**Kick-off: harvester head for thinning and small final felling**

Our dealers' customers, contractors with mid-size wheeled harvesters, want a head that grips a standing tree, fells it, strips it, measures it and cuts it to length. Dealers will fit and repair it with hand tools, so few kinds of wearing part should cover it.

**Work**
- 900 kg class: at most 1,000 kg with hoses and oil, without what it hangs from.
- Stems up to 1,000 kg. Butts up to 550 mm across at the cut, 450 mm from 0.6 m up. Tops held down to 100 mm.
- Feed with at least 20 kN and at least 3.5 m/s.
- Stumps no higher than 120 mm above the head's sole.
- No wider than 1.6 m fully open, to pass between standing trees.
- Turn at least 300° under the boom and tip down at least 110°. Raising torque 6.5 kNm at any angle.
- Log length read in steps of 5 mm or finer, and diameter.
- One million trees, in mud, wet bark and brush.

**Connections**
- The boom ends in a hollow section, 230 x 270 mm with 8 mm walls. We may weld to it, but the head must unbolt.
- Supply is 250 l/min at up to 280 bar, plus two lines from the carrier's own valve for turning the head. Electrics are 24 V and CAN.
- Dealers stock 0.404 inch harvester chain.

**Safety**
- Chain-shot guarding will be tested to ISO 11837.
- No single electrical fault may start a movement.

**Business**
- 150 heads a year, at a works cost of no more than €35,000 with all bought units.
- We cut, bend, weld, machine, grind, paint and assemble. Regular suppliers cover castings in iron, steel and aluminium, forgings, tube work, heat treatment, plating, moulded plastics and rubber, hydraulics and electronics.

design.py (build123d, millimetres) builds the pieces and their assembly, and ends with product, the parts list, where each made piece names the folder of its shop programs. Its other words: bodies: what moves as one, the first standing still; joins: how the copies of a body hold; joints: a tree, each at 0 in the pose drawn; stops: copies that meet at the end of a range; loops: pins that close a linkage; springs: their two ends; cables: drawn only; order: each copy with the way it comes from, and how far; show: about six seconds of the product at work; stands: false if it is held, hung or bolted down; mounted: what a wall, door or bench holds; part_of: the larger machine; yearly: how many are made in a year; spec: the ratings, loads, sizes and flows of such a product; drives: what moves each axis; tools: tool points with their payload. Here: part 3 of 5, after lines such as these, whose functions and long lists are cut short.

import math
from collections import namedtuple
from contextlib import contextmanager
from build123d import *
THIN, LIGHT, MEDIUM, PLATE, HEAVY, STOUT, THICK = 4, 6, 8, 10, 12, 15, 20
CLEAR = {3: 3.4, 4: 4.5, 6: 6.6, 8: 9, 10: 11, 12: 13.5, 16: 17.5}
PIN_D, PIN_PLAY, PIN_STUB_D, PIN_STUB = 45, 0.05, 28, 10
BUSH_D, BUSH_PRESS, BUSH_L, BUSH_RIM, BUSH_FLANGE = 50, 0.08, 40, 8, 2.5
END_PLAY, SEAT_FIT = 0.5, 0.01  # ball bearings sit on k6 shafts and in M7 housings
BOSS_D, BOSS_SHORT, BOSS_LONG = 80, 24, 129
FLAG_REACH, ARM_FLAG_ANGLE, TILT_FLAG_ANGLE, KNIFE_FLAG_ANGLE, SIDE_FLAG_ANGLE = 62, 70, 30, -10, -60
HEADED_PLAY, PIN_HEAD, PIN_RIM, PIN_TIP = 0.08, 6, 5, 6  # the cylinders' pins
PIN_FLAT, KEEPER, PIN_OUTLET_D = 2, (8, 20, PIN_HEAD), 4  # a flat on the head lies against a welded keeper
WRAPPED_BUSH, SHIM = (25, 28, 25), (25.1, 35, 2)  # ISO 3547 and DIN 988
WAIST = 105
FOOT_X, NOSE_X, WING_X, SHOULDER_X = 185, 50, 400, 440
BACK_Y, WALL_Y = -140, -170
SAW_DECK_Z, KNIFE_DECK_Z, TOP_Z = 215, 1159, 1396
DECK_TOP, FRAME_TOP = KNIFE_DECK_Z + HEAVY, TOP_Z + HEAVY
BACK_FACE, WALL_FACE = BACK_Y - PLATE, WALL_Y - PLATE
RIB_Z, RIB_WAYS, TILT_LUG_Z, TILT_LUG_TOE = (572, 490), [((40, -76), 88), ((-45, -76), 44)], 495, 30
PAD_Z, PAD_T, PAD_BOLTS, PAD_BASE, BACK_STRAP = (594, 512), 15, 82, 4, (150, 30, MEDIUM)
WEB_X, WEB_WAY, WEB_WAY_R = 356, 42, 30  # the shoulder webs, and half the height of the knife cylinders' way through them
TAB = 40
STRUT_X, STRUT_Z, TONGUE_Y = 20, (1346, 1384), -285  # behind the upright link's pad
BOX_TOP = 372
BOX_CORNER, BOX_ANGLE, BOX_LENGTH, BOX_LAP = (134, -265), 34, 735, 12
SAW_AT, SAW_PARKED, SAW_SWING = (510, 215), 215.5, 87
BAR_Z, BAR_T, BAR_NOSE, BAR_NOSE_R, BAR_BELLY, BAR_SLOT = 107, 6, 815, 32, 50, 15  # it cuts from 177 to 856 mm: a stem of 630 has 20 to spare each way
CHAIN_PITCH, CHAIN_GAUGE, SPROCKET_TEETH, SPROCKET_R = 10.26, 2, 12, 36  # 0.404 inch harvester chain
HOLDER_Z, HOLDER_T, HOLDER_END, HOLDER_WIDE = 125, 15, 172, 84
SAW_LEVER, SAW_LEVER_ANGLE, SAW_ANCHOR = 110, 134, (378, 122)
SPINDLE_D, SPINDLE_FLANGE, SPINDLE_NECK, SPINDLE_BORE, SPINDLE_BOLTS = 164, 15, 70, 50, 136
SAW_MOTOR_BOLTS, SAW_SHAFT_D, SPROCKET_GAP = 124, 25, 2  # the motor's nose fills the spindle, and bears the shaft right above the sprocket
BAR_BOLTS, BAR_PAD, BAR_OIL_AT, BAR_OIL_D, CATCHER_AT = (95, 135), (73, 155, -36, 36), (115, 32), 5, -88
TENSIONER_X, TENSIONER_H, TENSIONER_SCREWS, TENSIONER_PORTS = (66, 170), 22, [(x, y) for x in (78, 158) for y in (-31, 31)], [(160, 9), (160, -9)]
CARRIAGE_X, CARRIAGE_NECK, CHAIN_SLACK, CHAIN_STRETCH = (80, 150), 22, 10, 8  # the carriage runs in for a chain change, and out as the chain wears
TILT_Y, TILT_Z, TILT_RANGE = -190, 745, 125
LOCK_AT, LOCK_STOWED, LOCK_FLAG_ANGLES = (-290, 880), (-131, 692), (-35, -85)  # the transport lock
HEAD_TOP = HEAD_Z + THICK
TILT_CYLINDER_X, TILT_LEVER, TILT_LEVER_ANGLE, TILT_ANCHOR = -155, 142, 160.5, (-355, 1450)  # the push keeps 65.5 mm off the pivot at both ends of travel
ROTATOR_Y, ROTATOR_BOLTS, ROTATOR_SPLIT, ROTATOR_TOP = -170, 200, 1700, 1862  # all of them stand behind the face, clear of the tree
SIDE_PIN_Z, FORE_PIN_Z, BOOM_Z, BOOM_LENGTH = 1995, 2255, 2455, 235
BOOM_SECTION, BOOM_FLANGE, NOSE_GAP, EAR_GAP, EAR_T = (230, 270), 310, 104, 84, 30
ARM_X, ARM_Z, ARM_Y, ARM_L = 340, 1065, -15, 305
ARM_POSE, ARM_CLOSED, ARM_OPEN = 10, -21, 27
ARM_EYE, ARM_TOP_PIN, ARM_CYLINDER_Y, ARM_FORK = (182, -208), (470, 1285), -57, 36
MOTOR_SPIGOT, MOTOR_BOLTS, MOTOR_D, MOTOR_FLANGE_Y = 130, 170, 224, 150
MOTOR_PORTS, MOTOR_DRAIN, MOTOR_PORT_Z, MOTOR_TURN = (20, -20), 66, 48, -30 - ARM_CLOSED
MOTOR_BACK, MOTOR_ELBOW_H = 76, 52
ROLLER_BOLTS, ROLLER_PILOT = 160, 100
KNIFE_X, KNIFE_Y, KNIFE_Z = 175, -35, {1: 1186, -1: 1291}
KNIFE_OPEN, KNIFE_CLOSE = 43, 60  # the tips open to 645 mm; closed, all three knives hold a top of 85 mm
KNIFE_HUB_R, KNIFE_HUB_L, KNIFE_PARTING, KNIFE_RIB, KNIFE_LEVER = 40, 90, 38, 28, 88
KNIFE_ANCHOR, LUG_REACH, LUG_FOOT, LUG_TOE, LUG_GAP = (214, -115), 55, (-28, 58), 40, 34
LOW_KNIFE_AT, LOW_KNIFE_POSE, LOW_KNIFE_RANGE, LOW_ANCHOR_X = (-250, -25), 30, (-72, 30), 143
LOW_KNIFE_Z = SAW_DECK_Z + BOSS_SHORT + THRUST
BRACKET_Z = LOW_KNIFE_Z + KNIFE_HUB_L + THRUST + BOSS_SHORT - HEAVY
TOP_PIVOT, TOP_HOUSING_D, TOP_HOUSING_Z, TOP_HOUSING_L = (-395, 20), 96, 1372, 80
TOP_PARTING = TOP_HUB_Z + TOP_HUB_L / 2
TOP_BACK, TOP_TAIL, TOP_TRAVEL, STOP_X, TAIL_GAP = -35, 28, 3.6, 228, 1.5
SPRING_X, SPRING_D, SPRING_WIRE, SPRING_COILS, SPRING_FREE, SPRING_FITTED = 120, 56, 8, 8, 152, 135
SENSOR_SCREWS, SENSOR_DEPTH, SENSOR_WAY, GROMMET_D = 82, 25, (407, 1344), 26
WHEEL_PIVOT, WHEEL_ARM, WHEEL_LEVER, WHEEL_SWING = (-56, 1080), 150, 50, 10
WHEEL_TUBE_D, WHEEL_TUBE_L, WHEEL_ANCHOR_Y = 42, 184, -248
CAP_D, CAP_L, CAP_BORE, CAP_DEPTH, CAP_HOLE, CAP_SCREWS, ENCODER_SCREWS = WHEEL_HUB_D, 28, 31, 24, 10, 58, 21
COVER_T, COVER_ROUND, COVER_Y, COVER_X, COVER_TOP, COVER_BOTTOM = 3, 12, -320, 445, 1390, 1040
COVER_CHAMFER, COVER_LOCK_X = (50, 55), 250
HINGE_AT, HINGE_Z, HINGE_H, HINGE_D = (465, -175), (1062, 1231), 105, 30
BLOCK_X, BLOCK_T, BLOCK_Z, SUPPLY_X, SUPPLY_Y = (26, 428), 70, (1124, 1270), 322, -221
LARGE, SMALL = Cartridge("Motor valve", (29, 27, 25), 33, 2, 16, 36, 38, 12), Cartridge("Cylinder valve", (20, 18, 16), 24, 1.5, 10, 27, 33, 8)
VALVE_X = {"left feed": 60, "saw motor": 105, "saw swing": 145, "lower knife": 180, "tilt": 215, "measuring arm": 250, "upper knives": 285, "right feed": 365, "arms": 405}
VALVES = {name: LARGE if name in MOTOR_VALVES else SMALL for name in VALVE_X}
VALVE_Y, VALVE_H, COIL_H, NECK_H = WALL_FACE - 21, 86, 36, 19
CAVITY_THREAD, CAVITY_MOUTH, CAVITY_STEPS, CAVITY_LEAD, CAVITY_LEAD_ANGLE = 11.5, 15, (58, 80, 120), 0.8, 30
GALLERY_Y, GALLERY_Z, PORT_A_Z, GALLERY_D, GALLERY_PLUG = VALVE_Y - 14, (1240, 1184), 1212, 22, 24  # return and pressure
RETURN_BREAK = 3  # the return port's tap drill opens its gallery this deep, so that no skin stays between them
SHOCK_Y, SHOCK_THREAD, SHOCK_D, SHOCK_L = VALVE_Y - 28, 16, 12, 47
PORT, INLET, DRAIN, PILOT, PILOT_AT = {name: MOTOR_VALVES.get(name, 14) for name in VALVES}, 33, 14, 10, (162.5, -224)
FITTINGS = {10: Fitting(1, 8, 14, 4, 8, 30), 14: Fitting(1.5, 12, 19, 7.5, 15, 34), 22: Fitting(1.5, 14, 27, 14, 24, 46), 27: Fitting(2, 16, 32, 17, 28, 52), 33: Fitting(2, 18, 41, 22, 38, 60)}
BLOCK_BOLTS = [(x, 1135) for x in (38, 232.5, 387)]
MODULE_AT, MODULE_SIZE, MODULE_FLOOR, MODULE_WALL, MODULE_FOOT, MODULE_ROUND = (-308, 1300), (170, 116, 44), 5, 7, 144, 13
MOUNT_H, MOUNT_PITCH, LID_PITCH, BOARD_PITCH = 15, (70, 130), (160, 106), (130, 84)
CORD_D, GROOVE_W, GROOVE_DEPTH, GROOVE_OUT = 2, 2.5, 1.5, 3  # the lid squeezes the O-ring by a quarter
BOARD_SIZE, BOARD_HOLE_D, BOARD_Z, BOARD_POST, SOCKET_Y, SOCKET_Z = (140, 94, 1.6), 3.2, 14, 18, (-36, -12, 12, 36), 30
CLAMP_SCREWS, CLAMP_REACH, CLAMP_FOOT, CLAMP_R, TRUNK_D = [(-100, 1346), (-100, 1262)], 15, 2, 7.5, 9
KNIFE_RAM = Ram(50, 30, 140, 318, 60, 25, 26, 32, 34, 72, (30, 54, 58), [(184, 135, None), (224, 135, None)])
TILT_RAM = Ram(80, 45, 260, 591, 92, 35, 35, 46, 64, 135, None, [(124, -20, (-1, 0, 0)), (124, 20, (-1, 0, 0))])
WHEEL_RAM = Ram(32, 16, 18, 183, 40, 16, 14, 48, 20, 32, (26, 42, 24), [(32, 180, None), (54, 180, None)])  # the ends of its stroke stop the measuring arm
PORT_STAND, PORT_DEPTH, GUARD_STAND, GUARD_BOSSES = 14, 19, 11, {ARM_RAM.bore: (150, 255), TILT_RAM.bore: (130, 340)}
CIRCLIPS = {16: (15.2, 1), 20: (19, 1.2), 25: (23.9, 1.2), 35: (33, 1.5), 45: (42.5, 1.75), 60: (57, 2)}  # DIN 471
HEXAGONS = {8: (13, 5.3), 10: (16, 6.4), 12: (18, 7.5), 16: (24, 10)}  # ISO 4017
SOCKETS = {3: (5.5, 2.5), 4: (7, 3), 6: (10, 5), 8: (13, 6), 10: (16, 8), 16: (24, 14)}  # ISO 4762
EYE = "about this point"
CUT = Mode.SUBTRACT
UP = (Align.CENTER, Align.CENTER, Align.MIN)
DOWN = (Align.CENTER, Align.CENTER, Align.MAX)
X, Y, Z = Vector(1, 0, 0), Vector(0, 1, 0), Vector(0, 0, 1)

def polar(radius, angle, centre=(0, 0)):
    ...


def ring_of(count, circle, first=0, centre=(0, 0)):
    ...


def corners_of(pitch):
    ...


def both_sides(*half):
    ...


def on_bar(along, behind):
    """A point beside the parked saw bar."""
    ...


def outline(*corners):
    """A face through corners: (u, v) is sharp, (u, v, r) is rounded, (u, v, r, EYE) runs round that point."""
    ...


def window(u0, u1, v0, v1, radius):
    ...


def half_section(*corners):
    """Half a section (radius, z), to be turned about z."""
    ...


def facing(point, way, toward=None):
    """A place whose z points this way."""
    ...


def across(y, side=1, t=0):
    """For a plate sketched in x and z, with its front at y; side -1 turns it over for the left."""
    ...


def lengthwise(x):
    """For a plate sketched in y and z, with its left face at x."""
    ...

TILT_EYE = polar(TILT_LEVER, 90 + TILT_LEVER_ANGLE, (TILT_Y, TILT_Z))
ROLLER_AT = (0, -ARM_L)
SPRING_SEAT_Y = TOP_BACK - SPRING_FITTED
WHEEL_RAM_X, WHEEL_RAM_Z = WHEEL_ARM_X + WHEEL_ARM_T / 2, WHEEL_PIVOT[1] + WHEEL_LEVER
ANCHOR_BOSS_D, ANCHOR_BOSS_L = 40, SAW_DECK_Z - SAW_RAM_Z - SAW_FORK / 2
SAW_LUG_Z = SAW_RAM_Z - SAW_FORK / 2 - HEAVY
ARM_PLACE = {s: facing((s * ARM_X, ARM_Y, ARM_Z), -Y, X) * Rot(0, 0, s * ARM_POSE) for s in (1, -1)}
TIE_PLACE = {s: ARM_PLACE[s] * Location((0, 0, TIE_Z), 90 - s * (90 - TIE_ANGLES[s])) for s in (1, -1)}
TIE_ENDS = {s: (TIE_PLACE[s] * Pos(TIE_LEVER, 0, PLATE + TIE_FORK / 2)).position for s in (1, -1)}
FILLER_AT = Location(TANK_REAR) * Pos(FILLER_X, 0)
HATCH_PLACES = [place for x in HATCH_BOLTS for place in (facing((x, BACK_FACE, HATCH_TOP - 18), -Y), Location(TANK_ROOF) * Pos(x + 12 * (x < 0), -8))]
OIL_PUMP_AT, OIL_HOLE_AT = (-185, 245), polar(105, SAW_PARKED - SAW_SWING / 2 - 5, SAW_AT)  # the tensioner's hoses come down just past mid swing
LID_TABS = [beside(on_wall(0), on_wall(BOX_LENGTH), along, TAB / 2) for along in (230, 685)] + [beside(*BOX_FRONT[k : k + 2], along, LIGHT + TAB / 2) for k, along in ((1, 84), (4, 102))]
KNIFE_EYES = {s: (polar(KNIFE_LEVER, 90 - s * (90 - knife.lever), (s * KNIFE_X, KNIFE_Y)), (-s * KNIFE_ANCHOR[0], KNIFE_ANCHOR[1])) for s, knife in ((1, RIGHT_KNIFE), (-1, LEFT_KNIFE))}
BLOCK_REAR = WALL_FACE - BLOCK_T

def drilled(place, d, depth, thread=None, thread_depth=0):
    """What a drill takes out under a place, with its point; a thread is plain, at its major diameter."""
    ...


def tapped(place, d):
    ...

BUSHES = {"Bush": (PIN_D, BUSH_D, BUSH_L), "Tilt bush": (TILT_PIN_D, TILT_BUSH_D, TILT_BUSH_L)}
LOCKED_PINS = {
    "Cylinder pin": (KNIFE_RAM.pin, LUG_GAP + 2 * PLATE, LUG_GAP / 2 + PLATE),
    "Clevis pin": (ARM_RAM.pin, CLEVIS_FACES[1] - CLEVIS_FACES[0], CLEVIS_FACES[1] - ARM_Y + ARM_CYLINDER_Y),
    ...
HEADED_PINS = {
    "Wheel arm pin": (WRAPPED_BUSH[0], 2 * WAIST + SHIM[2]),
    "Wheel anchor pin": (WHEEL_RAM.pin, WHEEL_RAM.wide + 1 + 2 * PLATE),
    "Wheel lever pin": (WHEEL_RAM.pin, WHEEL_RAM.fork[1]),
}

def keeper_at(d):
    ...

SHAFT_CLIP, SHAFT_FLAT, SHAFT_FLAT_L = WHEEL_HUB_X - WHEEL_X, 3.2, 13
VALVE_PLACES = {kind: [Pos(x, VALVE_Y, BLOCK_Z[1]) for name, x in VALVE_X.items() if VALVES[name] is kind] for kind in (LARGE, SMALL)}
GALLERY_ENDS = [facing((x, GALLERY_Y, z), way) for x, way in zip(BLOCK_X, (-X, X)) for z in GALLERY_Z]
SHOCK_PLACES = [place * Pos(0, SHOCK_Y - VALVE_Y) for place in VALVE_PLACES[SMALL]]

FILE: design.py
def manifold_drillings():
    """(place, drill, depth, thread, its length). From the top down, each cartridge meets return, A, pressure and, under its nose, B."""
    holes, half = [], (BLOCK_X[1] - BLOCK_X[0]) / 2

    def port(point, way, size, depth, core_depth=None):
        sizes, place = FITTINGS[size], facing(point, way)
        return [(place, size - sizes.pitch, core_depth or sizes.stud + 3 * sizes.pitch, size, sizes.stud + sizes.pitch), (place, max(sizes.bore, 6), depth)]

    for name, x in VALVE_X.items():
        holes += port((x, BLOCK_REAR, PORT_A_Z), -Y, PORT[name], VALVE_Y - BLOCK_REAR - 3)
        holes += port((x, VALVE_Y - VALVES[name].outlet, BLOCK_Z[0]), -Z, PORT[name], BLOCK_Z[1] - BLOCK_Z[0] - CAVITY_STEPS[-1] + 8)
    for place in SHOCK_PLACES:  # from port A into the return gallery, and back
        holes += [(place, SHOCK_THREAD - 1.5, CAVITY_MOUTH, SHOCK_THREAD, CAVITY_THREAD), (place, SHOCK_D, BLOCK_Z[1] - PORT_A_Z)]
    for end in GALLERY_ENDS:
        holes += [(end, GALLERY_PLUG - 1.5, 17.5, GALLERY_PLUG, 14.5), (end, GALLERY_D, half + 1)]
    holes += port((SUPPLY_X, BLOCK_REAR, GALLERY_Z[0]), -Y, INLET, GALLERY_Y - BLOCK_REAR - 2, GALLERY_Y - GALLERY_D / 2 + RETURN_BREAK - BLOCK_REAR)
    holes += port((SUPPLY_X, SUPPLY_Y, BLOCK_Z[0]), -Z, INLET, GALLERY_Z[1] - BLOCK_Z[0] - 2)
    holes += port((*PILOT_AT, BLOCK_Z[0]), -Z, PILOT, GALLERY_Z[1] - BLOCK_Z[0])
    return holes + [(facing((x, BLOCK_REAR, z), -Y), CLEAR[10], BLOCK_T + 1) for x, z in BLOCK_BOLTS]


def cavity(valve):
    """The stepped seat of a cartridge, below z = 0; a cone leads each seal into its bore."""
    core, cone = (valve.thread - valve.pitch) / 2, CAVITY_LEAD / math.tan(math.radians(CAVITY_LEAD_ANGLE))
    mouth = [(valve.thread / 2, 0), (valve.thread / 2, -CAVITY_THREAD), (core, -CAVITY_THREAD), (core, -CAVITY_MOUTH)]
    steps = [c for d, top, floor in zip(valve.bores, (CAVITY_MOUTH, *CAVITY_STEPS), CAVITY_STEPS) for c in ((d / 2 + CAVITY_LEAD, -top), (d / 2, -top - cone), (d / 2, -floor))]
    return Solid.revolve(half_section((0, 0), *mouth, *steps, (0, -CAVITY_STEPS[-1])), 360, Axis.Z)


def make_manifold():
    with BuildPart() as block:
        with Locations((BLOCK_X[0], WALL_FACE, BLOCK_Z[0])):
            Box(BLOCK_X[1] - BLOCK_X[0], BLOCK_T, BLOCK_Z[1] - BLOCK_Z[0], align=(Align.MIN, Align.MAX, Align.MIN))
        for kind, places in VALVE_PLACES.items():
            add([place * cavity(kind) for place in places], mode=CUT)
        for hole in manifold_drillings():
            add(drilled(*hole), mode=CUT)
    return block.part


def module_outline(wide=MODULE_SIZE[1]):
    return window(-MODULE_SIZE[0] / 2, MODULE_SIZE[0] / 2, -wide / 2, wide / 2, 4)


def module_room(out=0):
    """The case's hollow, or a line round it."""
    x, y = (size / 2 - MODULE_WALL + out for size in MODULE_SIZE[:2])
    return window(-x, x, -y, y, MODULE_ROUND + out)


def module_well():
    """The hollow under the board, which leaves a post in each corner."""
    x, y = (size / 2 - MODULE_WALL for size in MODULE_SIZE[:2])
    corner = [(x, y - BOARD_POST, 6), (x - BOARD_POST, y - BOARD_POST, 1.5), (x - BOARD_POST, y, 6)]
    return outline(*both_sides(*[(c[0], -c[1], c[2]) for c in reversed(corner)], *corner))


def make_module_case():
    """The screws of its foot and its lid stay outside the seal."""
    length, _, high = MODULE_SIZE
    with BuildPart() as case:
        extrude(module_outline(MODULE_FOOT), MODULE_FLOOR)
        extrude(module_outline(), high)
        extrude(Pos(0, 0, BOARD_Z) * module_room(), high, mode=CUT)
        extrude(Pos(0, 0, MODULE_FLOOR) * module_well(), high, mode=CUT)
        extrude(Pos(0, 0, high - GROOVE_DEPTH) * (module_room(GROOVE_OUT + GROOVE_W / 2) - module_room(GROOVE_OUT - GROOVE_W / 2)), high, mode=CUT)
        for p in corners_of(BOARD_PITCH):
            add(tapped(Pos(*p, BOARD_Z), 3), mode=CUT)
        for p in corners_of(LID_PITCH):
            add(tapped(Pos(*p, high), 4), mode=CUT)
        with Locations(*corners_of(MOUNT_PITCH)):
            Hole(CLEAR[6] / 2)
        with Locations(*[facing((length / 2, y, SOCKET_Z), X) for y in SOCKET_Y]):
            Hole(10, MODULE_WALL + 6)  # the outer ones run through the room's round corners
    return case.part


def make_module_lid():
    with BuildPart() as lid:
        extrude(module_outline(), MEDIUM)
        with Locations(*corners_of(LID_PITCH)):
            Hole(CLEAR[4] / 2)
    return lid.part


def make_head_board():
    with BuildPart() as board:
        Box(*BOARD_SIZE, align=UP)
        with Locations(*corners_of(BOARD_PITCH)):
            Hole(BOARD_HOLE_D / 2)
    return board.part


# ---------------------------------------------------------------- Bought units


def x_round(d, x0, x1):
    return facing((x0, 0, 0), X) * Solid.make_cylinder(d / 2, x1 - x0)


def port_of(ram, k, side=1):
    """Where hose k leaves a barrel, and which way, in the cylinder's own place."""
    x, angle, elbow = ram.ports[k]
    out = Vector(0, *polar(1, angle if side > 0 else 180 - angle))
    tip = X * x + out * (ram.tube / 2 + PORT_STAND)
    if not elbow:
        return tip, out
    way = Vector(elbow[0], side * elbow[1], elbow[2])
    return tip + way * 22, way


def ram_barrel(ram, side=1):
    front, base = ram.closed - ram.head - 6, ram.neck + ram.bore // 4
    with BuildPart() as barrel:
        add(x_round(ram.tube, ram.neck, front))
        chamfer(barrel.edges().filter_by(GeomType.CIRCLE), 2)
        extrude(outline((0, 0, ram.eye, EYE), (ram.neck + 2, -0.7 * ram.eye), (ram.neck + 2, 0.7 * ram.eye)), min(ram.wide, 0.7 * ram.tube) / 2, both=True)
        Cylinder(ram.eye, ram.wide)
        Hole(ram.pin / 2 + 0.05)
        for k, (x, angle, elbow) in enumerate(ram.ports):
            out = Vector(0, *polar(1, angle if side > 0 else 180 - angle))
            with Locations(facing(X * x, out)):
                Cylinder(9, ram.tube / 2 + PORT_STAND + 8 * bool(elbow), align=UP)
            if elbow:
                with Locations(facing(*port_of(ram, k, side))):
                    Cylinder(7.5, 22, align=DOWN)
        for x in GUARD_BOSSES.get(ram.bore, ()):
            seat = facing((x, guard_side(ram, side) * (ram.tube / 2 + GUARD_STAND), 0), Y * guard_side(ram, side))
            with Locations(seat):
                Cylinder(9, GUARD_STAND + 3, align=DOWN)
                Hole(4, GUARD_STAND + 1)
        add(x_round(ram.bore, base, base + ram.bore // 2 + ram.stroke), mode=CUT)
        add(x_round(ram.rod + 0.1, base, front), mode=CUT)
    return barrel.part


def guard_side(ram, side):
    return -1 if ram is TILT_RAM else side


def ram_rod(ram):
    """Drawn about its own pin, with the piston toward -x."""
    tail = ram.neck + ram.bore // 4 - ram.closed
    with BuildPart() as rod:
        add(x_round(ram.bore - 0.1, tail, tail + ram.bore // 2))
        if ram.fork:
            slot, wide, throat = ram.fork
            add(x_round(ram.rod, tail, -throat))
            extrude(outline((0, 0, ram.eye, EYE), (-ram.head, ram.rod / 2), (-ram.head, -ram.rod / 2)), wide / 2, both=True)
            with Locations((-throat, 0, 0)):
                Box(2 * throat + ram.eye, 3 * ram.eye, slot, align=(Align.MIN, Align.CENTER, Align.CENTER), mode=CUT)
            if ram is KNIFE_RAM:  # a shoulder on each cheek keeps the pin from turning
                with Locations(*[facing((0, 0, s * wide / 2), Z * s, -X) * keeper_at(ram.pin) for s in (1, -1)]):
                    Box(*KEEPER, align=(Align.MIN, Align.CENTER, Align.MIN))
        else:
            add(x_round(ram.rod, tail, -ram.eye - 4))
            extrude(outline((0, 0, ram.eye, EYE), (-ram.eye - 5, ram.rod / 2), (-ram.eye - 5, -ram.rod / 2)), ram.wide / 2, both=True)
        Hole(ram.pin / 2 + 0.05)
    return rod.part


*FEED_PORTS, FEED_DRAIN = [Rot(0, 0, angle) * facing((MOTOR_SPIGOT / 2 - 2, 0, MOTOR_PORT_Z), X, Y) for angle in (*MOTOR_PORTS, MOTOR_DRAIN)]
FEED_SHOCKS = [Pos(*polar(40, angle), MOTOR_BACK) for angle in (135, 225)]

def shock_seats(places):
    """The cavities of a motor's two shock valves, each between one line and the other."""
    return [drilled(place, SHOCK_D, SHOCK_L + 2, SHOCK_THREAD, CAVITY_THREAD + 2) for place in places]


def make_feed_motor():
    """Radial piston motor. z = 0 is its seat on the arm; the ports are on the distributor, behind it."""
    front = ARM_Y - MOTOR_FLANGE_Y + THICK + 2
    with BuildPart() as case:
        revolve(half_section((0, MOTOR_BACK), (MOTOR_SPIGOT / 2 - 4, MOTOR_BACK), (MOTOR_SPIGOT / 2, MOTOR_BACK - 4), (MOTOR_SPIGOT / 2, 0), (MOTOR_D / 2, 0, 3), (MOTOR_D / 2, -84, 6), (88, -96), (80, front), (40.05, front), (40.05, front + 40), (50, front + 40), (50, front + 60), (0, front + 60)))
        with PolarLocations(MOTOR_BOLTS / 2, 6):
            Cylinder(8, 30, align=DOWN, mode=CUT)
        for ports, size in ((FEED_PORTS, PORT["left feed"]), ([FEED_DRAIN], DRAIN)):
            with Locations(*ports):
                Cylinder(17, 4, align=UP, mode=CUT)
                Cylinder(size / 2, PORT_DEPTH, align=DOWN, mode=CUT)
        add(shock_seats(FEED_SHOCKS), mode=CUT)
    return case.part


def make_feed_motor_shaft():
    """Its flange faces -z, at z = 0."""
    with BuildPart() as shaft:
        revolve(half_section((0, -26), (ROLLER_PILOT / 2 - 4, -26), (ROLLER_PILOT / 2, -22), (ROLLER_PILOT / 2, 0), (98, 0), (98, THICK), (40, THICK), (40, THICK + 42.1), (49.9, THICK + 42.1), (49.9, THICK + 61.9), (0, THICK + 61.9)))
        with PolarLocations(ROLLER_BOLTS / 2, 8):
            Hole(6)
    return shaft.part


ROTATOR_FLAG = facing((0, -EAR_GAP / 2 - EAR_T, SIDE_PIN_Z - HEAD_TOP), -Y, X) * Rot(0, 0, SIDE_FLAG_ANGLE)
ROTATOR_PORTS = [Pos(-111, y, ROTATOR_TOP - HEAD_TOP + 45) for y in (-20, 20)]


def make_rotator():
    """Vane motor with its thrust bearing; z = 0 is the underside of its shaft's flange."""
    split, top, pin = (z - HEAD_TOP for z in (ROTATOR_SPLIT, ROTATOR_TOP, SIDE_PIN_Z))
    with BuildPart() as stator:
        revolve(half_section((70.05, split), (126, split), (135, split + 10), (135, split + 62, 3), (124, split + 66), (124, top - 42), (135, top - 38, 3), (135, top - 6, 6), (90, top), (0, top), (0, split + 90), (95, split + 90), (95, split + 40), (70.05, split + 40)))
        ear = outline((-88, top - 4), (88, top - 4), (0, pin, 58, EYE))
        for y in (-EAR_GAP / 2, EAR_GAP / 2 + EAR_T):
            extrude(across(y) * ear, EAR_T, dir=-Y)
        with Locations(facing((0, 0, pin), Y)):
            Hole(PIN_D / 2, 80)
        with Locations(ROTATOR_FLAG * Pos(FLAG_REACH, 0)):
            Hole(6, 18)
        with Locations((0, 0, top - 5)):
            with Locations(*ring_of(2, 222)):
                Box(36, 74, 50, align=UP)  # relief valves, and the ports on the left
            with Locations(*[p for p in ring_of(12, 232, 15) if abs(p[1]) > 80]):
                Cylinder(10, 14, align=UP)
        with Locations(*ROTATOR_PORTS):
            Hole(11, PORT_DEPTH)
    return stator.part


def make_rotator_shaft():
    split = ROTATOR_SPLIT - HEAD_TOP
    with BuildPart() as shaft:
        revolve(half_section((0, -8), (55, -8), (55, 0), (142, 0), (142, 42, 4), (116, 46), (116, split - 1), (70, split - 1), (70, split + 40.1), (94.9, split + 40.1), (94.9, split + 89.9), (0, split + 89.9)))
        with PolarLocations(ROTATOR_BOLTS / 2, 8, 22.5):
            Cylinder(8, 32, align=UP, mode=CUT)
        with Locations((0, 0, 42)):
            with PolarLocations(128, 8):
                Cylinder(10, 16, align=UP)
    return shaft.part


def make_cross_link():
    """Two crossed eyes; the lower one, at the origin, is a drum that holds the swing damper."""
    rise = FORE_PIN_Z - SIDE_PIN_Z
    with BuildPart() as link:
        extrude(across(0) * outline((0, 12, 86, EYE), (42, 130, 40), (42, rise - 30), (-42, rise - 30), (-42, 130, 40)), (EAR_GAP - 1) / 2, both=True)
        with Locations(facing((0, 0, rise), X)):
            Cylinder(56, NOSE_GAP - 1)
            Hole((PIN_D + PIN_PLAY) / 2, 60)
        with Locations(facing((0, 0, 0), Y)):
            Hole((PIN_D + PIN_PLAY) / 2, 60)
    return link.part


SPINDLE_TOP = SAW_DECK_Z + SPINDLE_FLANGE
SPROCKET_SEAT = BAR_Z + BAR_T / 2 + 16 - SPINDLE_TOP
SAW_PORTS, SAW_DRAIN = [facing((79, y, 102), X, Y) for y in (-22, 22)], facing((44, 46, 104), Y, X)
SAW_SHOCKS = [facing((x, -46, 104), -Y) for x in (22, 48)]


def make_saw_motor():
    """Bent-axis piston motor on a two-bolt flange, at z = 0. The front bearing and the shaft seal sit in the end of its nose."""
    nose = SPROCKET_SEAT + SPROCKET_GAP
    with BuildPart() as case:
        extrude(outline((0, 0, 50, EYE), (0, SAW_MOTOR_BOLTS / 2, 15, EYE), (0, 0, 50, EYE), (0, -SAW_MOTOR_BOLTS / 2, 15, EYE)), 16)
        Cylinder((SPINDLE_BORE - 0.05) / 2, -nose, align=DOWN)
        chamfer(case.edges().group_by(Axis.Z)[0], 1.5)
        Cylinder(46, 62, align=UP)
        with Locations(Location((0, 0, 44), (0, 30, 0))):
            Cylinder(40, 64, align=UP)
        with Locations((44, 0, 104)):
            Box(70, 92, 46)
        for ports, size in ((SAW_PORTS, PORT["saw motor"]), ([SAW_DRAIN], DRAIN)):
            with Locations(*ports):
                Hole(size / 2, PORT_DEPTH)
        add(shock_seats(SAW_SHOCKS), mode=CUT)
        with Locations((0, SAW_MOTOR_BOLTS / 2), (0, -SAW_MOTOR_BOLTS / 2)):
            Hole(CLEAR[12] / 2, 17)
        revolve(half_section((0, nose), (SAW_SHAFT_D / 2 + 2.55, nose), (SAW_SHAFT_D / 2 + 2.55, 15), (25, 15), (25, 35), (0, 35)), mode=CUT)
    return case.part


def make_saw_motor_shaft():
    r = SAW_SHAFT_D / 2
    with BuildPart() as shaft:
        revolve(half_section((0, SPROCKET_SEAT - 29), (r, SPROCKET_SEAT - 29), (r, SPROCKET_SEAT), (r + 2.5, SPROCKET_SEAT), (r + 2.5, 15.1), (24.9, 15.1), (24.9, 34.9), (0, 34.9)))
        with Locations((r - 1, 0, SPROCKET_SEAT - 15)):
            Box(8, 8, 24)  # parallel key, DIN 6885
        with Locations(facing((0, 0, SPROCKET_SEAT - 29), -Z)):
            Hole(4, 20)
    return shaft.part


def make_drive_sprocket():
    """Rim sprocket; z = 0 is its seat on the shaft."""
    with BuildPart() as sprocket:
        revolve(half_section((CLEAR[8] / 2, -34), (21, -34), (21, -23), (SPROCKET_R, -23), (SPROCKET_R, -9), (21, -9), (21, 0), (SAW_SHAFT_D / 2, 0), (SAW_SHAFT_D / 2, -30), (CLEAR[8] / 2, -30)))
        with Locations((SAW_SHAFT_D / 2 - 1, 0, 0)):
            Box(8.6, 8, 30, align=DOWN, mode=CUT)
        with Locations((0, 0, -16)):
            with PolarLocations(SPROCKET_R, SPROCKET_TEETH):
                Box(14, CHAIN_PITCH, 2.2, mode=CUT)  # pockets for the drive links
    return sprocket.part


def chain_path(out):
    return outline((0, 0, SPROCKET_R + out, EYE), (BAR_NOSE / 2, -BAR_BELLY - out, 2500 + out), (BAR_NOSE, 0, BAR_NOSE_R + out, EYE), (BAR_NOSE / 2, BAR_BELLY + out, 2500 + out))


def make_guide_bar():
    with BuildPart() as bar:
        with BuildSketch():
            add(chain_path(-0.05))
            Rectangle(2 * (SPROCKET_R + 16), 120, mode=CUT)
            add(outline((BAR_BOLTS[0] - 14, 0, BAR_SLOT / 2, EYE), (BAR_BOLTS[1] + 12, 0, BAR_SLOT / 2, EYE)), mode=CUT)
            with Locations(*[(BAR_OIL_AT[0], s * BAR_OIL_AT[1]) for s in (1, -1)]):
                Circle(BAR_OIL_D / 2, mode=CUT)  # they open into the groove
        extrude(amount=BAR_T)
        extrude(Pos(0, 0, (BAR_T - CHAIN_GAUGE) / 2 - 0.05) * (chain_path(1) - chain_path(-7)), CHAIN_GAUGE + 0.1, mode=CUT)
    return bar.part


def make_saw_chain():
    """Its drive links run in the bar's groove."""
    path = chain_path(4).outer_wire()
    count = round(path.length / (4 * CHAIN_PITCH))
    with BuildPart() as chain:
        with BuildSketch():
            add(chain_path(5))
            with Locations(*[Location(path @ (k / count), math.degrees(math.atan2((path % (k / count)).Y, (path % (k / count)).X))) for k in range(count)]):
                Polygon((-7, -4), (7, -2), (7, 2), (-7, 4), align=None)
            add(chain_path(0), mode=CUT)
        extrude(amount=BAR_T + 2)
        with BuildSketch(Plane.XY.offset((BAR_T + 2 - CHAIN_GAUGE) / 2)):
            add(chain_path(1) - chain_path(-6))
            Rectangle(2 * (SPROCKET_R + 4), 120, mode=CUT)
        extrude(amount=CHAIN_GAUGE)
    return chain.part


def carriage_stem(x0, x1, play=0):
    """The carriage's neck and head, which is its piston; z = 0 is the holder's top."""
    neck, head = (window(x0, x1, -wide / 2 - play, wide / 2 + play, 2) for wide in (CARRIAGE_NECK, 40))
    return Solid.extrude(Pos(0, 0, -HOLDER_T - 1) * neck, Z * (HOLDER_T + 8)) + Solid.extrude(Pos(0, 0, 5 - play) * head, Z * (12 + 2 * play))


def make_tensioner():
    """Its reducing valve keeps 25 bar behind the carriage, and its check valve holds that when the pump idles."""
    with BuildPart() as block:
        extrude(window(*TENSIONER_X, -40, 40, 6), TENSIONER_H)
        add(carriage_stem(CARRIAGE_X[0] - CHAIN_SLACK, CARRIAGE_X[1] + CHAIN_STRETCH, 0.05), mode=CUT)
        with Locations(*TENSIONER_SCREWS):
            Hole(CLEAR[8] / 2)
        for p in TENSIONER_PORTS:
            with Locations((*p, TENSIONER_H)):
                Cylinder(6, 12, align=UP)
                with Locations(facing((0, 0, 6), -X)):
                    Cylinder(5, 12, align=UP)
    return block.part


def make_bar_carriage():
    """The tensioner's slide. The bar is bolted under its pad, and chain oil comes down through it to the bar's oil hole."""
    (x, y), seat = BAR_OIL_AT, BAR_Z + BAR_T - HOLDER_Z - HOLDER_T
    with BuildPart() as slide:
        extrude(Pos(0, 0, seat) * window(*BAR_PAD, 8), -HOLDER_T - END_PLAY - seat)
        add(carriage_stem(*CARRIAGE_X))
        with Locations(*[(along, 0, seat) for along in BAR_BOLTS]):
            Cylinder(6, 24, align=UP, mode=CUT)
        for start, way, length in (((x, 0, seat + 4), Z, -seat + 13), ((x, 0, seat + 6), Y, y + 1), ((x, y, seat), Z, 7)):
            with Locations(facing(start, way)):
                Cylinder(BAR_OIL_D / 2 - 0.5 * (way is Y), length, align=UP, mode=CUT)
    return slide.part


def make_oil_pump():
    with BuildPart() as pump:
        revolve(half_section((0, -STOUT), (8, -STOUT), (8, 0), (19, 0), (19, 62, 3), (6, 62), (6, 76), (0, 76)))
        with Locations(facing((0, 0, 40), X)):
            Cylinder(6, 30, align=UP)
    return pump.part


def make_filler_cap():
    with BuildPart() as cap:
        revolve(half_section((0, -16), (18, -16), (18, 0), (41, 0), (41, 20, 5), (0, 20)))
        with PolarLocations(47, 8):
            Cylinder(10, 20, align=UP, mode=CUT)
    return cap.part


def make_stop_pad():
    with BuildPart() as pad:
        extrude(window(-PAD_BOLTS / 2 - 12, PAD_BOLTS / 2 + 12, -19, 19, 12), PAD_BASE)
        extrude(window(12 - PAD_BOLTS / 2, PAD_BOLTS / 2 - 12, -19, 19, 6), PAD_T)
        with GridLocations(PAD_BOLTS, 0, 2, 1):
            Hole(CLEAR[8] / 2)
    return pad.part


def ring(bore, outside, wide):
    with BuildPart() as part:
        Cylinder(outside / 2, wide, align=UP)
        Hole(bore / 2)
    return part.part


def wrapped_bush(bore, outside, long):
    """Its outside has the over-size by which it holds in its seat."""
    return ring(bore, outside + BUSH_PRESS, long)


def make_shim():
    """Its thickness is picked to suit the welded waist."""
    return ring(*SHIM)


def inner_ring(size):
    return ring(size[0], size[0] + 0.32 * (size[1] - size[0]), size[2])


def outer_ring(size):
    return ring(size[0] + 0.32 * (size[1] - size[0]) + 0.1, *size[1:])


def circlip(d):
    floor, t = CIRCLIPS[d]
    wide = 1.2 + 0.075 * d
    with BuildPart() as clip:
        with BuildSketch():
            with Locations((0, 0.2 * wide)):
                Circle(floor / 2 + 0.8 * wide)
            with Locations((0, -0.4 * floor)):
                Rectangle(0.5 * d, d, align=(Align.CENTER, Align.MAX))
            Circle(floor / 2 + 1.4 * wide, mode=Mode.INTERSECT)
            Circle(floor / 2, mode=CUT)
            Rectangle(0.17 * d, d, align=(Align.CENTER, Align.MAX), mode=CUT)
        extrude(amount=-t)
    return clip.part


def hexagon(flats, low, high):
    """A head or nut with chamfered corners."""
    edge = 0.085 * flats
    with BuildPart() as part:
        with BuildSketch(Plane.XY.offset(low)):
            RegularPolygon(flats / 2, 6, major_radius=False)
        extrude(amount=high - low)
        revolve(half_section((0, low), (flats / 2, low), (0.585 * flats, low + edge * 0.75), (0.585 * flats, high - edge * 0.75), (flats / 2, high), (0, high)), mode=Mode.INTERSECT)
    return part.part


def screw(standard):
    """ISO 4017 or ISO 4762, by its name."""
    d, length = map(int, standard.split(" M")[1].split("x"))
    with BuildPart() as part:
        revolve(half_section((0, 0), (d / 2, 0), (d / 2, 0.6 - length), (d / 2 - 0.6, -length), (0, -length)))
        if standard.startswith("ISO4017"):
            add(hexagon(HEXAGONS[d][0], 0, HEXAGONS[d][1]))
        else:
            head, key = SOCKETS[d]
            revolve(half_section((0, 0), (head / 2, 0), (head / 2, 0.9 * d), (0.44 * head, d), (0, d)))
            with BuildSketch(Plane.XY.offset(d)):
                RegularPolygon(key / 2, 6, major_radius=False)
            extrude(amount=-0.55 * d, mode=CUT)
    return part.part


def nut(d, high, collar=0):
    with BuildPart() as part:
        add(hexagon(HEXAGONS[d][0], 0, high))
        if collar:
            with Locations((0, 0, high)):
                Cone(0.47 * HEXAGONS[d][0], 0.4 * HEXAGONS[d][0], collar, align=UP)
        Hole(d / 2)
    return part.part


def make_grease_nipple():
    with BuildPart() as nipple:
        revolve(half_section((0, -5.5), (5, -5.5), (5, 0), (3, 0), (3, 3), (2.45, 4.4), (2.45, 5.8), (3.25, 6.8), (3.25, 7.9), (1.6, 10.5), (0, 10.5)))
        add(hexagon(11, 0, 3))
    return nipple.part


def make_eye_bolt():
    with BuildPart() as bolt:
        revolve(half_section((0, -20), (6, -20), (6, 0), (15, 0), (13, 10), (0, 10)))
        with Locations(facing((0, 0, 27), X)):
            Torus(21, 6)
    return bolt.part


def cartridge(valve):
    """A screw-in valve with two coils; its plug points to -y. Oil passes round its neck at three levels, and leaves by its nose."""
    lands, neck = [d / 2 - 0.02 for d in valve.bores], valve.neck / 2
    levels = [z - BLOCK_Z[1] for z in (GALLERY_Z[0], PORT_A_Z, GALLERY_Z[1])]
    necks = [c for z, above, below in zip(levels, lands[:1] + lands, lands) for c in ((above, z + NECK_H / 2), (neck, z + NECK_H / 2), (neck, z - NECK_H / 2), (below, z - NECK_H / 2))]
    nose = levels[-1] - NECK_H
    with BuildPart() as body:
        revolve(half_section((0, VALVE_H), (7, VALVE_H), (7, 0), (valve.thread / 2, 0), (valve.thread / 2, -11), (lands[0], -11), *necks, (lands[-1], nose), (0, nose)))
        add(hexagon(valve.flats, 0, 9))
        with Locations((0, 0, 10), (0, 0, 11 + COIL_H)):
            Cylinder(valve.coil / 2, COIL_H, align=UP)
        with Locations((0, -20, 10 + COIL_H)):
            Box(18, 20, 24)
    return body.part


def make_motor_valve():
    return cartridge(LARGE)


def make_cylinder_valve():
    return cartridge(SMALL)


def make_shock_valve():
    """It opens from its nose to its neck at 300 bar, and the other way when its line runs empty."""
    land = SHOCK_D / 2 - 0.03
    with BuildPart() as body:
        revolve(half_section((0, 10), (6, 10), (6, 0), (SHOCK_THREAD / 2, 0), (SHOCK_THREAD / 2, -11), (4, -11), (4, 6 - SHOCK_L), (land, 6 - SHOCK_L), (land, -SHOCK_L), (0, -SHOCK_L)))
        add(hexagon(19, 0, 7))
    return body.part


def banjo_height(size):
    return FITTINGS[size].hose / 2 + 3


def hose_tail(size, height):
    """The crimped end of a hose, which points to +x at this height."""
    sizes = FITTINGS[size]
    return Pos(0, 0, height) * (x_round(sizes.hose - 2, 0, sizes.length - 8) + x_round(sizes.hose + 2, sizes.length / 2, sizes.length))


def bore_through(size, stud, height, turned):
    sizes = FITTINGS[size]
    way = Pos(0, 0, -stud) * Solid.make_cylinder(sizes.bore / 2, stud + height + turned * sizes.bore / 2)
    return [way] + [Pos(0, 0, height) * x_round(sizes.bore - 0.5, 0, sizes.length)] * turned


def fitting(size, height=None):
    """A stud coupling, straight or with an elbow at this height. It is screwed in first, and the hose's end goes on by its swivel nut; drawn as one."""
    sizes = FITTINGS[size]
    stud = sizes.stud - 1
    with BuildPart() as part:
        Cylinder(size / 2, stud, align=DOWN)
        Cylinder(sizes.hose / 2 + (0 if height else 1), height + sizes.hose / 2 + 1 if height else sizes.length, align=UP)
        add(hexagon(sizes.flats, 0, 8))
        if (height or sizes.length) > sizes.hose / 2 + 22:
            add(hexagon(sizes.flats, 11, 21))
        if height:
            add(hose_tail(size, height))
        add(bore_through(size, stud, height or sizes.length, bool(height)), mode=CUT)
    return part.part


def banjo(size):
    """A ring with a hose's end, under a hollow bolt. Only the bolt turns; drawn as one."""
    sizes, height = FITTINGS[size], banjo_height(size)
    with BuildPart() as part:
        Cylinder(size / 2, sizes.stud - 1, align=DOWN)
        Cylinder(sizes.flats / 2 + 2, 2 * height, align=UP)
        add(hexagon(sizes.flats, 2 * height, 2 * height + 7))
        add(hose_tail(size, height))
        add(bore_through(size, sizes.stud - 1, height, True), mode=CUT)
    return part.part


def make_gallery_plug():
    with BuildPart() as plug:
        Cylinder(GALLERY_PLUG / 2, 12, align=DOWN)
        with BuildSketch():
            RegularPolygon(6, 6, major_radius=False)
        extrude(amount=-6, mode=CUT)
    return plug.part


def make_lid_seal():
    """An O-ring, as it lies in the module's groove before the lid squeezes it."""
    path = module_room(GROOVE_OUT).outer_wire()
    with BuildPart() as seal:
        with BuildSketch(Plane(path @ 0, z_dir=path % 0)):
            Circle(CORD_D / 2)
        sweep(path=path)
    return seal.part


def make_angle_sensor():
    """A sealed cup over the pin's end, which reads the angle of its magnet across 1.5 mm of air."""
    with BuildPart() as cup:
        revolve(half_section((35, 0), (TOP_HOUSING_D / 2, 0), (TOP_HOUSING_D / 2, -14), (34, -14), (30, -SENSOR_DEPTH), (0, -SENSOR_DEPTH), (0, -18.5), (12, -18.5), (12, -13), (35, -13)))
        with PolarLocations(SENSOR_SCREWS / 2, 2):
            Hole(CLEAR[6] / 2)
    return cup.part


def make_sensor_magnet():
    """A diametral magnet, potted in the head of a brass screw."""
    with BuildPart() as carrier:
        Cylinder(4, 12, align=DOWN)
        add(hexagon(13, 0, 6))
    return carrier.part


def make_encoder():
    """z = 0 lies on the cap's floor."""
    with BuildPart() as case:
        revolve(half_section((0, 0), (15, 0), (15, -16), (6.05, -16), (6.05, -14), (7, -14), (7, -5), (0, -5)))
        with PolarLocations(ENCODER_SCREWS / 2, 3):
            Hole(1.5, 8)
    return case.part


def make_encoder_hub():
    with BuildPart() as hub:
        revolve(half_section((4.02, -18), (6, -18), (6, -13.9), (6.9, -13.9), (6.9, -5.1), (4.02, -5.1)))
        with Locations((SHAFT_FLAT + 0.02, 0, -18)):
            Box(1.2, 6, 12.9, align=(Align.MIN, Align.CENTER, Align.MIN))
    return hub.part


def make_rubber_mount():
    with BuildPart() as mount:
        revolve(half_section((0, -10), (3, -10), (3, 0), (10, 0), (10, MOUNT_H), (3, MOUNT_H), (3, MOUNT_H - 8.5), (0, MOUNT_H - 8.5)))
    return mount.part


def make_grommet():
    """Lies in a plate below z = 0."""
    r = GROMMET_D / 2
    with BuildPart() as grommet:
        revolve(half_section((r - 4, 3), (r + 3, 3, 1.5), (r + 3, 0), (r, 0), (r, -PLATE), (r + 1.5, -PLATE), (r - 1, -PLATE - 3), (r - 4, -PLATE - 3)))
    return grommet.part


def make_cable_clamp():
    """A rubber-lined steel loop; its screw is at the origin, and the cable runs along x."""
    with BuildPart() as clamp:
        extrude(window(-7.5, 7.5, -CLAMP_REACH - 2, 7, 1), CLAMP_FOOT)
        with Locations(facing((0, -CLAMP_REACH, CLAMP_R), X)):
            Cylinder(CLAMP_R - 0.2, 15)
            Hole(TRUNK_D / 2, 8)
        Hole(CLEAR[6] / 2)
    return clamp.part


def make_socket():
    with BuildPart() as socket:
        revolve(half_section((0, -13), (10, -13), (10, 0), (11.5, 0), (11.5, 4), (8, 4), (8, -5), (0, -5)))
    return socket.part


def make_plug():
    with BuildPart() as plug:
        revolve(half_section((0, -5), (8, -5), (8, 4), (9.5, 4), (9.5, 34), (5, 44), (0, 44)))
    return plug.part


# ---------------------------------------------------------------- Layout: every copy, in the order in which it goes in

PLACES, BODIES, JOINS, JOINTS, LOOPS, STOPS, DRIVES, ORDER = {}, {"crane": []}, [], {}, [], [], [], []
BENCHES = [ORDER]
HERE = Location()
PORTS = {}  # where each hose or cable ends: (body, point, the way it leaves)


def xyz(point):
    return [round(c, 3) for c in Vector(point)]


def way_of(place, axis=Z):
    return (place * Pos(axis)).position - place.position


def copies(piece, body, places, **joins):
    """Adds copies of a piece to a body, each joined to those named, and gives their names."""
    places, known = places if isinstance(places, list) else [places], PLACES.setdefault(piece, [])
    names = [f"{piece}-{len(known) + k + 1}" for k in range(len(places))]
    known += places
    BODIES.setdefault(body, []).extend(names)
    JOINS.extend([name, other, kind] for kind, others in joins.items() for other in others for name in names)
    return names


def put(names, *moves, **how):
    """A step of the order. The moves lead from its place outward."""
    way = {"path": [xyz(move) for move in moves]} if len(moves) > 1 else {"from": xyz(moves[0].normalized()), "travel": round(moves[0].length)} if moves else {}
    BENCHES[-1].append({"put": list(names), **way, **how})
    return names


def fit(piece, body, places, *moves, **joins):
    return put(copies(piece, body, places, **joins), *moves)


def insert(piece, body, places, travel, *then, **joins):
    """Copies that go in along their own axes."""
    steps = {}
    for place in places:
        steps.setdefault(tuple(xyz(way_of(place))), []).append(place)
    return [name for way, alike in steps.items() for name in fit(piece, body, alike, Vector(way) * travel, *then, **joins)]


def screws(piece, body, places, further=0):
    return insert(piece, body, places, int(piece.split("x")[1]) + 2 + further)


@contextmanager
def aside(group, *moves, **how):
    """What is fitted inside is built aside, and then goes in as one."""
    BENCHES.append([])
    yield
    ORDER.append({"group": group, "steps": BENCHES.pop()})
    put(["@" + group], *moves, **how)


def hinge(name, on, at, axis, span=None, moves=None, **more):
    JOINTS[name] = {"name": name, "type": "hinge", "on": on, "moves": moves or name, "at": xyz(at), "axis": xyz(axis), **({"range": list(span)} if span else {}), **more}


def unscrew(name, place, pitch, travel, **more):
    """A bolt in the frame that is turned out by hand. Gives the degrees that this takes."""
    turns = round(360 * travel / pitch)
    JOINTS[name] = {"name": name, "type": "screw", "on": "frame", "moves": name, "at": xyz(place.position), "axis": xyz(way_of(place)), "pitch": pitch, "range": [0, turns], **more}
    return turns


def drive(joint, by, rated, peak, speed):
    DRIVES.append({"joint": joint, "by": by, "rated": rated, "peak": peak, "speed": speed})


def bushes(body, hub, place, length, piece="Bush"):
    insert(piece, body, [place * Rot(180, 0, 0), place * Pos(0, 0, length)], BUSHES[piece][2], press=hub)


def flagged_pin(piece, body, place, travel, greased=True):
    """A main pin with its welded flag, the flag's bolt and the grease nipple."""
    out = way_of(place)
    with aside(f"{piece} {len(PLACES.get(piece, [])) + 1}", out * travel):
        pin = fit(piece, body, place)
        fit("Flag", body, place, out * 15, weld=pin)
    screws("Bolt M12x20", body, [place * Pos(FLAG_REACH, 0, MEDIUM)])
    if greased:
        fit("Grease nipple", body, place * Pos(0, 0, PIN_STUB), out * 150)


Seat = namedtuple("Seat", "piece place d grip")


def pin_seat(piece, middle, out, toward=None):
    """Where the head bears of a pin whose grip lies evenly about this point. Its flat looks toward its keeper."""
    d, grip, *_ = (HEADED_PINS | LOCKED_PINS)[piece]
    return Seat(piece, facing(Vector(middle) + out * grip / 2, out, toward), d, grip)


def keeper(seat, body, lug):
    fit("Pin keeper", body, seat.place * keeper_at(seat.d), way_of(seat.place) * 8, weld=lug)


def clipped_pin(seat, body, further=0, *then, shim=False):
    """A headed pin with its circlip, and with its nipple if it has a grease way."""
    piece, place, d, grip = seat
    out = way_of(place)
    if piece in LOCKED_PINS and LOCKED_PINS[piece][2]:
        with aside(f"{piece} {len(PLACES.get(piece, [])) + 1}", out * (grip + 8 + further), *then):
            fit(piece, body, place)
            fit("Grease nipple", body, place * Pos(0, 0, PIN_HEAD), out * 8)
    else:
        fit(piece, body, place, out * (grip + 8 + further), *then)
    if shim:
        fit("Shim", body, place * Pos(0, 0, -grip), -out * 10)
    fit(f"Circlip {d}", body, place * Pos(0, 0, -grip - END_PLAY), -out * 7)


def cylinder(joint, kind, ram, base, tip, axis, *moves, side=1):
    """Fits a cylinder between the two bodies of a joint; base and tip are (body, point). Gives its two copies and the barrel's place."""
    (on, base), (worked, tip), pivot = (base[0], Vector(base[1])), (tip[0], Vector(tip[1])), JOINTS[joint]
    barrel, rod, place = f"{joint} barrel", f"{joint} rod", facing(base, axis, tip - base)
    unit = put(copies(kind[0], barrel, place) + copies(kind[1], rod, place * Pos((tip - base).length, 0)), *moves)
    (low, high), sense = pivot["range"], 1 if worked == pivot["moves"] else -1
    turned = [(tip - Vector(pivot["at"])).rotate(Axis((0, 0, 0), pivot["axis"]), sense * (low + (high - low) * k / 20)) + Vector(pivot["at"]) - base for k in range(21)]
    swings, strokes = [(tip - base).get_signed_angle(v, axis) for v in turned], [v.length - (tip - base).length for v in turned]
    hinge(barrel, on, base, axis, (round(min(*swings, 0), 2), round(max(*swings, 0), 2)))
    JOINTS[rod] = {"name": rod, "type": "slide", "on": barrel, "moves": rod, "at": xyz(tip), "axis": xyz((tip - base).normalized()), "range": [round(min(*strokes, 0), 2), round(max(*strokes, 0), 2)]}
    LOOPS.append({"between": [rod, worked], "at": xyz(tip), "axis": xyz(axis)})
    for k in (0, 1):
        mouth = place * facing(*port_of(ram, k, side))
        PORTS[joint, k] = (barrel, mouth.position, way_of(mouth))
    return unit, place


def guard(piece, body, ram, place, side):
    place = place * Rot(90 - 90 * guard_side(ram, side), 0, 0)
    fit(piece, body, place, way_of(place, Y) * 90)
    screws("Bolt M8x12", body, [place * facing((x, ram.tube / 2 + GUARD_STAND + COVER_T, 0), Y) for x in GUARD_BOSSES[ram.bore]])


def hose_end(line, body, place, kind, size, *then):
    height = {"Fitting": None, "Banjo": banjo_height(size), "Elbow": MOTOR_ELBOW_H}[kind]
    insert(f"{kind} M{size}", body, [place], FITTINGS[size].stud + 2, *then)
    mouth = place * (facing((FITTINGS[size].length, 0, height), X) if height else Pos(0, 0, FITTINGS[size].length))
    PORTS[line] = (body, mouth.position, way_of(mouth))


def stop_pad(y, z):
    place = facing((0, y, z), -Y, X)
    fit("Stop pad", "frame", place, -Y * 30)
    screws("Bolt M8x12", "frame", [place * Pos(s * PAD_BOLTS / 2, 0, PAD_BASE) for s in (1, -1)])


SIDES = {1: "right", -1: "left"}
ARM_RANGE = (ARM_CLOSED - ARM_POSE, ARM_OPEN - ARM_POSE)
LOW_ANCHOR = (LOW_ANCHOR_X, BACK_Y + LUG_REACH)
DOOR_LOCKS = {s: across(WALL_Y) * Pos(s * COVER_LOCK_X, FRAME_TOP + TAB / 2) for s in SIDES}
SAW_PLACE = Location(SAW_AT, SAW_PARKED)
TO_STEM = way_of(SAW_PLACE, -Y)
# The pins by which the cylinders hang on the frame
ANCHORS = {
    **{f"{hand} knife": pin_seat("Cylinder pin", (*KNIFE_EYES[s][1], KNIFE_Z[s] + KNIFE_PARTING), -Z * s, -X * s) for s, hand in SIDES.items()},
    **{f"{hand} arm": pin_seat("Cylinder pin", (s * ARM_TOP_PIN[0], ARM_CYLINDER_Y, ARM_TOP_PIN[1]), Y, Z) for s, hand in SIDES.items()},
    "lower knife": pin_seat("Cylinder pin", (*LOW_ANCHOR, LOW_KNIFE_Z + KNIFE_PARTING), Z, X),
    "tilt": pin_seat("Tilt foot pin", (TILT_CYLINDER_X, *TILT_EYE), -X, -Z),
    "saw swing": pin_seat("Saw anchor pin", (*on_bar(*SAW_ANCHOR), (SAW_DECK_Z + SAW_LUG_Z) / 2), Z, way_of(SAW_PLACE, X)),
}
TIE_PINS = {s: pin_seat("Tie pin", TIE_ENDS[s], -Y, way_of(TIE_PLACE[s], -X)) for s in SIDES}

hinge("fore swing", "crane", (0, ROTATOR_Y, FORE_PIN_Z), X, (-90, 90), "cross link", holds_by="load")
hinge("side swing", "cross link", (0, ROTATOR_Y, SIDE_PIN_Z), Y, (-35, 35), "rotator", holds_by="load")
hinge("rotator", "rotator", (0, ROTATOR_Y, ROTATOR_SPLIT), Z, (-170, 170), "link")
hinge("tilt", "link", (0, TILT_Y, TILT_Z), -X, (0, TILT_RANGE), "frame")
for s, hand in SIDES.items():
    hinge(f"{hand} arm", "frame", ARM_PLACE[s].position, -Y * s, (ARM_RANGE[0] - 0.1 * (s < 0), ARM_RANGE[1] + 0.1 * (s < 0)))  # the tie rod keeps the arms alike within 0.1 degree
    hinge(f"{hand} roller", f"{hand} arm", (ARM_PLACE[s] * Pos(*ROLLER_AT)).position, -Y * s)  # forward drives the stem toward the saw
    hinge(f"{hand} knife", "frame", (s * KNIFE_X, KNIFE_Y, KNIFE_Z[s]), -Z * s, (-KNIFE_CLOSE, KNIFE_OPEN))
hinge("lower knife", "frame", (*LOW_KNIFE_AT, LOW_KNIFE_Z), Z, [end - LOW_KNIFE_POSE for end in LOW_KNIFE_RANGE])
hinge("top knife", "frame", (*TOP_PIVOT, TOP_PARTING), -Z, (0, TOP_TRAVEL))
hinge("measuring arm", "frame", (0, *WHEEL_PIVOT), X, (-WHEEL_SWING, WHEEL_SWING))
hinge("measuring wheel", "measuring arm", (0, WHEEL_PIVOT[0], WHEEL_PIVOT[1] - WHEEL_ARM), -X)
hinge("saw swing", "frame", (*SAW_AT, BAR_Z), -Z, (0, SAW_SWING), "saw")
hinge("sprocket", "frame", (*SAW_AT, BAR_Z), -Z)
JOINTS["tensioner"] = {"name": "tensioner", "type": "slide", "on": "saw", "moves": "bar", "at": xyz((*on_bar(BAR_OIL_AT[0], 0), HOLDER_Z)), "axis": xyz(way_of(SAW_PLACE, X)), "range": [-CHAIN_SLACK, 0], "holds_by": "load"}  # oil pushes it out until the chain is taut

def weld_frame():
    """MAG welded in a jig, from the sole up. Each boss looks with its +z end, which is faced after welding, at its hub."""
    sole = fit("Saw sole", "frame", HERE)
    tail = fit("Saw tail", "frame", HERE, Z * 250, weld=sole)
    wall = fit("Saw wall", "frame", HERE, Z * 400, weld=sole + tail)
    deck = fit("Saw deck", "frame", HERE, Z * 300, weld=tail + wall)
    keeper(ANCHORS["saw swing"], "frame", fit("Anchor boss", "frame", Pos(*on_bar(*SAW_ANCHOR), SAW_DECK_Z - ANCHOR_BOSS_L), Z * 60, weld=deck))
    fit("Saw lug", "frame", Location((*on_bar(*SAW_ANCHOR), SAW_LUG_Z), BOX_ANGLE), TO_STEM * 450, weld=wall)
    face = fit("Face plate", "frame", across(0), Z * 200, weld=deck)
    back = fit("Back plate", "frame", HERE, Z * 200, weld=deck)
    sides = fit("Side plate", "frame", [lengthwise(WAIST - HEAVY), lengthwise(-WAIST)], Z * 450, weld=face + deck + back)
    fit("Waist rib", "frame", Pos(0, 0, RIB_Z[0]), Z * 100, -Y * 140, weld=face + sides + back)
    fit("Short boss", "frame", Pos(*LOW_KNIFE_AT, SAW_DECK_Z), Z * 30, weld=deck)
    bracket = fit("Knife bracket", "frame", Pos(0, 0, BRACKET_Z), -X * 200, weld=face + sides[1:] + back)
    fit("Short boss", "frame", facing((*LOW_KNIFE_AT, BRACKET_Z + HEAVY), -Z), Z * 30, weld=bracket)
    for z in reversed(RIB_Z):
        fit("Back gusset", "frame", Pos(0, 0, z), Z * 200, weld=sides[1:] + back)
    lugs = lambda at, z: [Pos(*at, z + KNIFE_PARTING + up + PLATE * (at[0] < 0)) * Rot(0, 180 * (at[0] < 0), 0) for up in (-LUG_GAP / 2 - PLATE, LUG_GAP / 2)]
    keeper(ANCHORS["lower knife"], "frame", fit("Knife lug", "frame", lugs(LOW_ANCHOR, LOW_KNIFE_Z), Y * 20, weld=back)[1:])
    fit("Anchor rib", "frame", lengthwise(LOW_ANCHOR_X + LUG_FOOT[1]), Z * 170, weld=back + deck)
    tank_side = fit("Tank side", "frame", lengthwise(BOX_CORNER[0] - STOUT), Z * 200, weld=deck + back)
    tank = fit("Oil tank", "frame", HERE, Z * 100, -Y * 200, weld=deck + back + tank_side)
    insert("Filler neck", "frame", [FILLER_AT], 20, weld=tank)
    insert("Tank boss", "frame", HATCH_PLACES[1::2], 35, weld=tank)
    tilt_lugs = fit("Tilt lug", "frame", [facing((TILT_CYLINDER_X + x, *TILT_EYE), -X, -Z) for x in (TILT_RAM.wide / 2 + 1 + STOUT, -TILT_RAM.wide / 2 - 1)], -Y * 100, weld=back)
    keeper(ANCHORS["tilt"], "frame", tilt_lugs[1:])
    fit("Back strap", "frame", across(BACK_FACE) * Pos(0, sum(PAD_Z) / 2), -Y * 20, weld=back)
    for s, side in zip(SIDES, sides):
        fit("Tilt boss", "frame", facing((s * WAIST, TILT_Y, TILT_Z), -X * s), X * s * 30, weld=[side])
        fit("Lock boss", "frame", facing((s * WAIST, *LOCK_AT), -X * s), X * s * 30, weld=[side])
    front = fit("Saw front", "frame", HERE, Z * 170, weld=deck)
    for places, to in ((LID_TABS[:2], wall), (LID_TABS[2:], front)):
        fit("Bolt tab", "frame", [Pos(0, 0, BOX_TOP - PLATE) * place for place in places], Z * 20, weld=to)

    with aside("knife housing", Z * 3, -Y * 250):
        shoulder = fit("Shoulder wall", "frame", across(WALL_Y))
        bridges = {s: fit("Knife bridge", "frame", lugs(KNIFE_EYES[s][1], KNIFE_Z[s]), Y * 130, weld=shoulder) for s in SIDES}
        for s, hand in SIDES.items():
            keeper(ANCHORS[f"{hand} knife"], "frame", [bridges[s][s < 0]])
        fit("Wheel lug", "frame", [facing((WHEEL_RAM_X + x, WHEEL_ANCHOR_Y, WHEEL_RAM_Z), -X, -Z) for x in (WHEEL_RAM.wide / 2 + END_PLAY + PLATE, -WHEEL_RAM.wide / 2 - END_PLAY)], -Y * 100, weld=shoulder)
        fit("Short boss", "frame", [facing((s * ARM_X, WALL_Y - BOSS_SHORT, ARM_Z), Y) for s in SIDES], -Y * 30, weld=shoulder)
        for s in SIDES:
            fit("Hinge barrel", "frame", [Pos(s * HINGE_AT[0], HINGE_AT[1], z + THIN + END_PLAY) for z in HINGE_Z], X * s * 40, weld=shoulder)
        knife_deck = fit("Knife deck", "frame", Pos(0, 0, KNIFE_DECK_Z), Y * 200, weld=shoulder)
    JOINS.extend([[knife_deck[0], other, "weld"] for other in face + sides] + [[shoulder[0], side, "weld"] for side in sides])
    for s in SIDES:
        doubler = fit("Wing doubler", "frame", across(HEAVY, s, HEAVY), Y * 30, weld=face)
        fit("Short boss", "frame", facing((s * ARM_X, HEAVY, ARM_Z), -Y), Y * 30, weld=face + doubler)
    fit("Short boss", "frame", Pos(KNIFE_X, KNIFE_Y, KNIFE_DECK_Z), Z * 30, weld=knife_deck)
    fit("Long boss", "frame", Pos(-KNIFE_X, KNIFE_Y, KNIFE_DECK_Z), Z * 100, weld=knife_deck + bridges[1])
    webs = [name for s, hand in SIDES.items() for name in fit(f"{hand.title()} shoulder web", "frame", lengthwise(s * (WEB_X + THICK / 2) - THICK / 2), Z * 250, weld=face + shoulder + knife_deck)]
    cheeks = fit("Rear cheek", "frame", [across(ARM_CYLINDER_Y - LUG_GAP / 2, s, PLATE) for s in SIDES], Z * 250, weld=knife_deck)
    cheeks += fit("Front cheek", "frame", [across(ARM_CYLINDER_Y + LUG_GAP / 2 + PLATE, s, PLATE) for s in SIDES], Z * 250, weld=knife_deck)
    JOINS.extend([cheek, web, "weld"] for cheek, web in zip(cheeks, 2 * webs))
    for hand, cheek in zip(SIDES.values(), cheeks[2:]):
        keeper(ANCHORS[f"{hand} arm"], "frame", [cheek])
    cheeks += fit("Nose guard", "frame", [Location((s * (NOSE_X + 1.2), -HEAVY / 2, DECK_TOP), 90 - s * 110) * Rot(90, 0, 0) for s in SIDES], Z * 250, weld=face + knife_deck)
    top = fit("Top plate", "frame", Pos(0, 0, TOP_Z), Z * 30, weld=face + shoulder + webs + cheeks)
    fit("Long boss", "frame", facing((KNIFE_X, KNIFE_Y, FRAME_TOP), -Z), Z * 140, weld=top + bridges[-1])
    fit("Short boss", "frame", facing((-KNIFE_X, KNIFE_Y, FRAME_TOP), -Z), Z * 30, weld=top)
    fit("Stop strut", "frame", [lengthwise(s * STRUT_X - HEAVY / 2) for s in SIDES], -Y * 140, weld=top + shoulder)
    housing = fit("Top housing", "frame", Pos(*TOP_PIVOT, TOP_HOUSING_Z), Z * 50, weld=top)
    fit("Bolt tab", "frame", list(DOOR_LOCKS.values()), Z * 30, weld=top)
    stop = fit("Knife stop", "frame", lengthwise(STOP_X), Z * 30, weld=top)
    STOPS.extend({"joint": "top knife", "at": at, "between": ["Top knife-1", *stop]} for at in (0, TOP_TRAVEL))
    seat = fit("Spring seat", "frame", across(SPRING_SEAT_Y) * Pos(SPRING_X, TOP_PARTING), Z * 30, weld=top)
    fit("Spring guide", "frame", facing((SPRING_X, SPRING_SEAT_Y, TOP_PARTING), Y), Y * 20, weld=seat)
    bushes("frame", housing, Pos(*TOP_PIVOT, TOP_HOUSING_Z), TOP_HOUSING_L)
    insert("Grommet", "frame", [Pos(*OIL_HOLE_AT, SAW_DECK_Z)], 16)
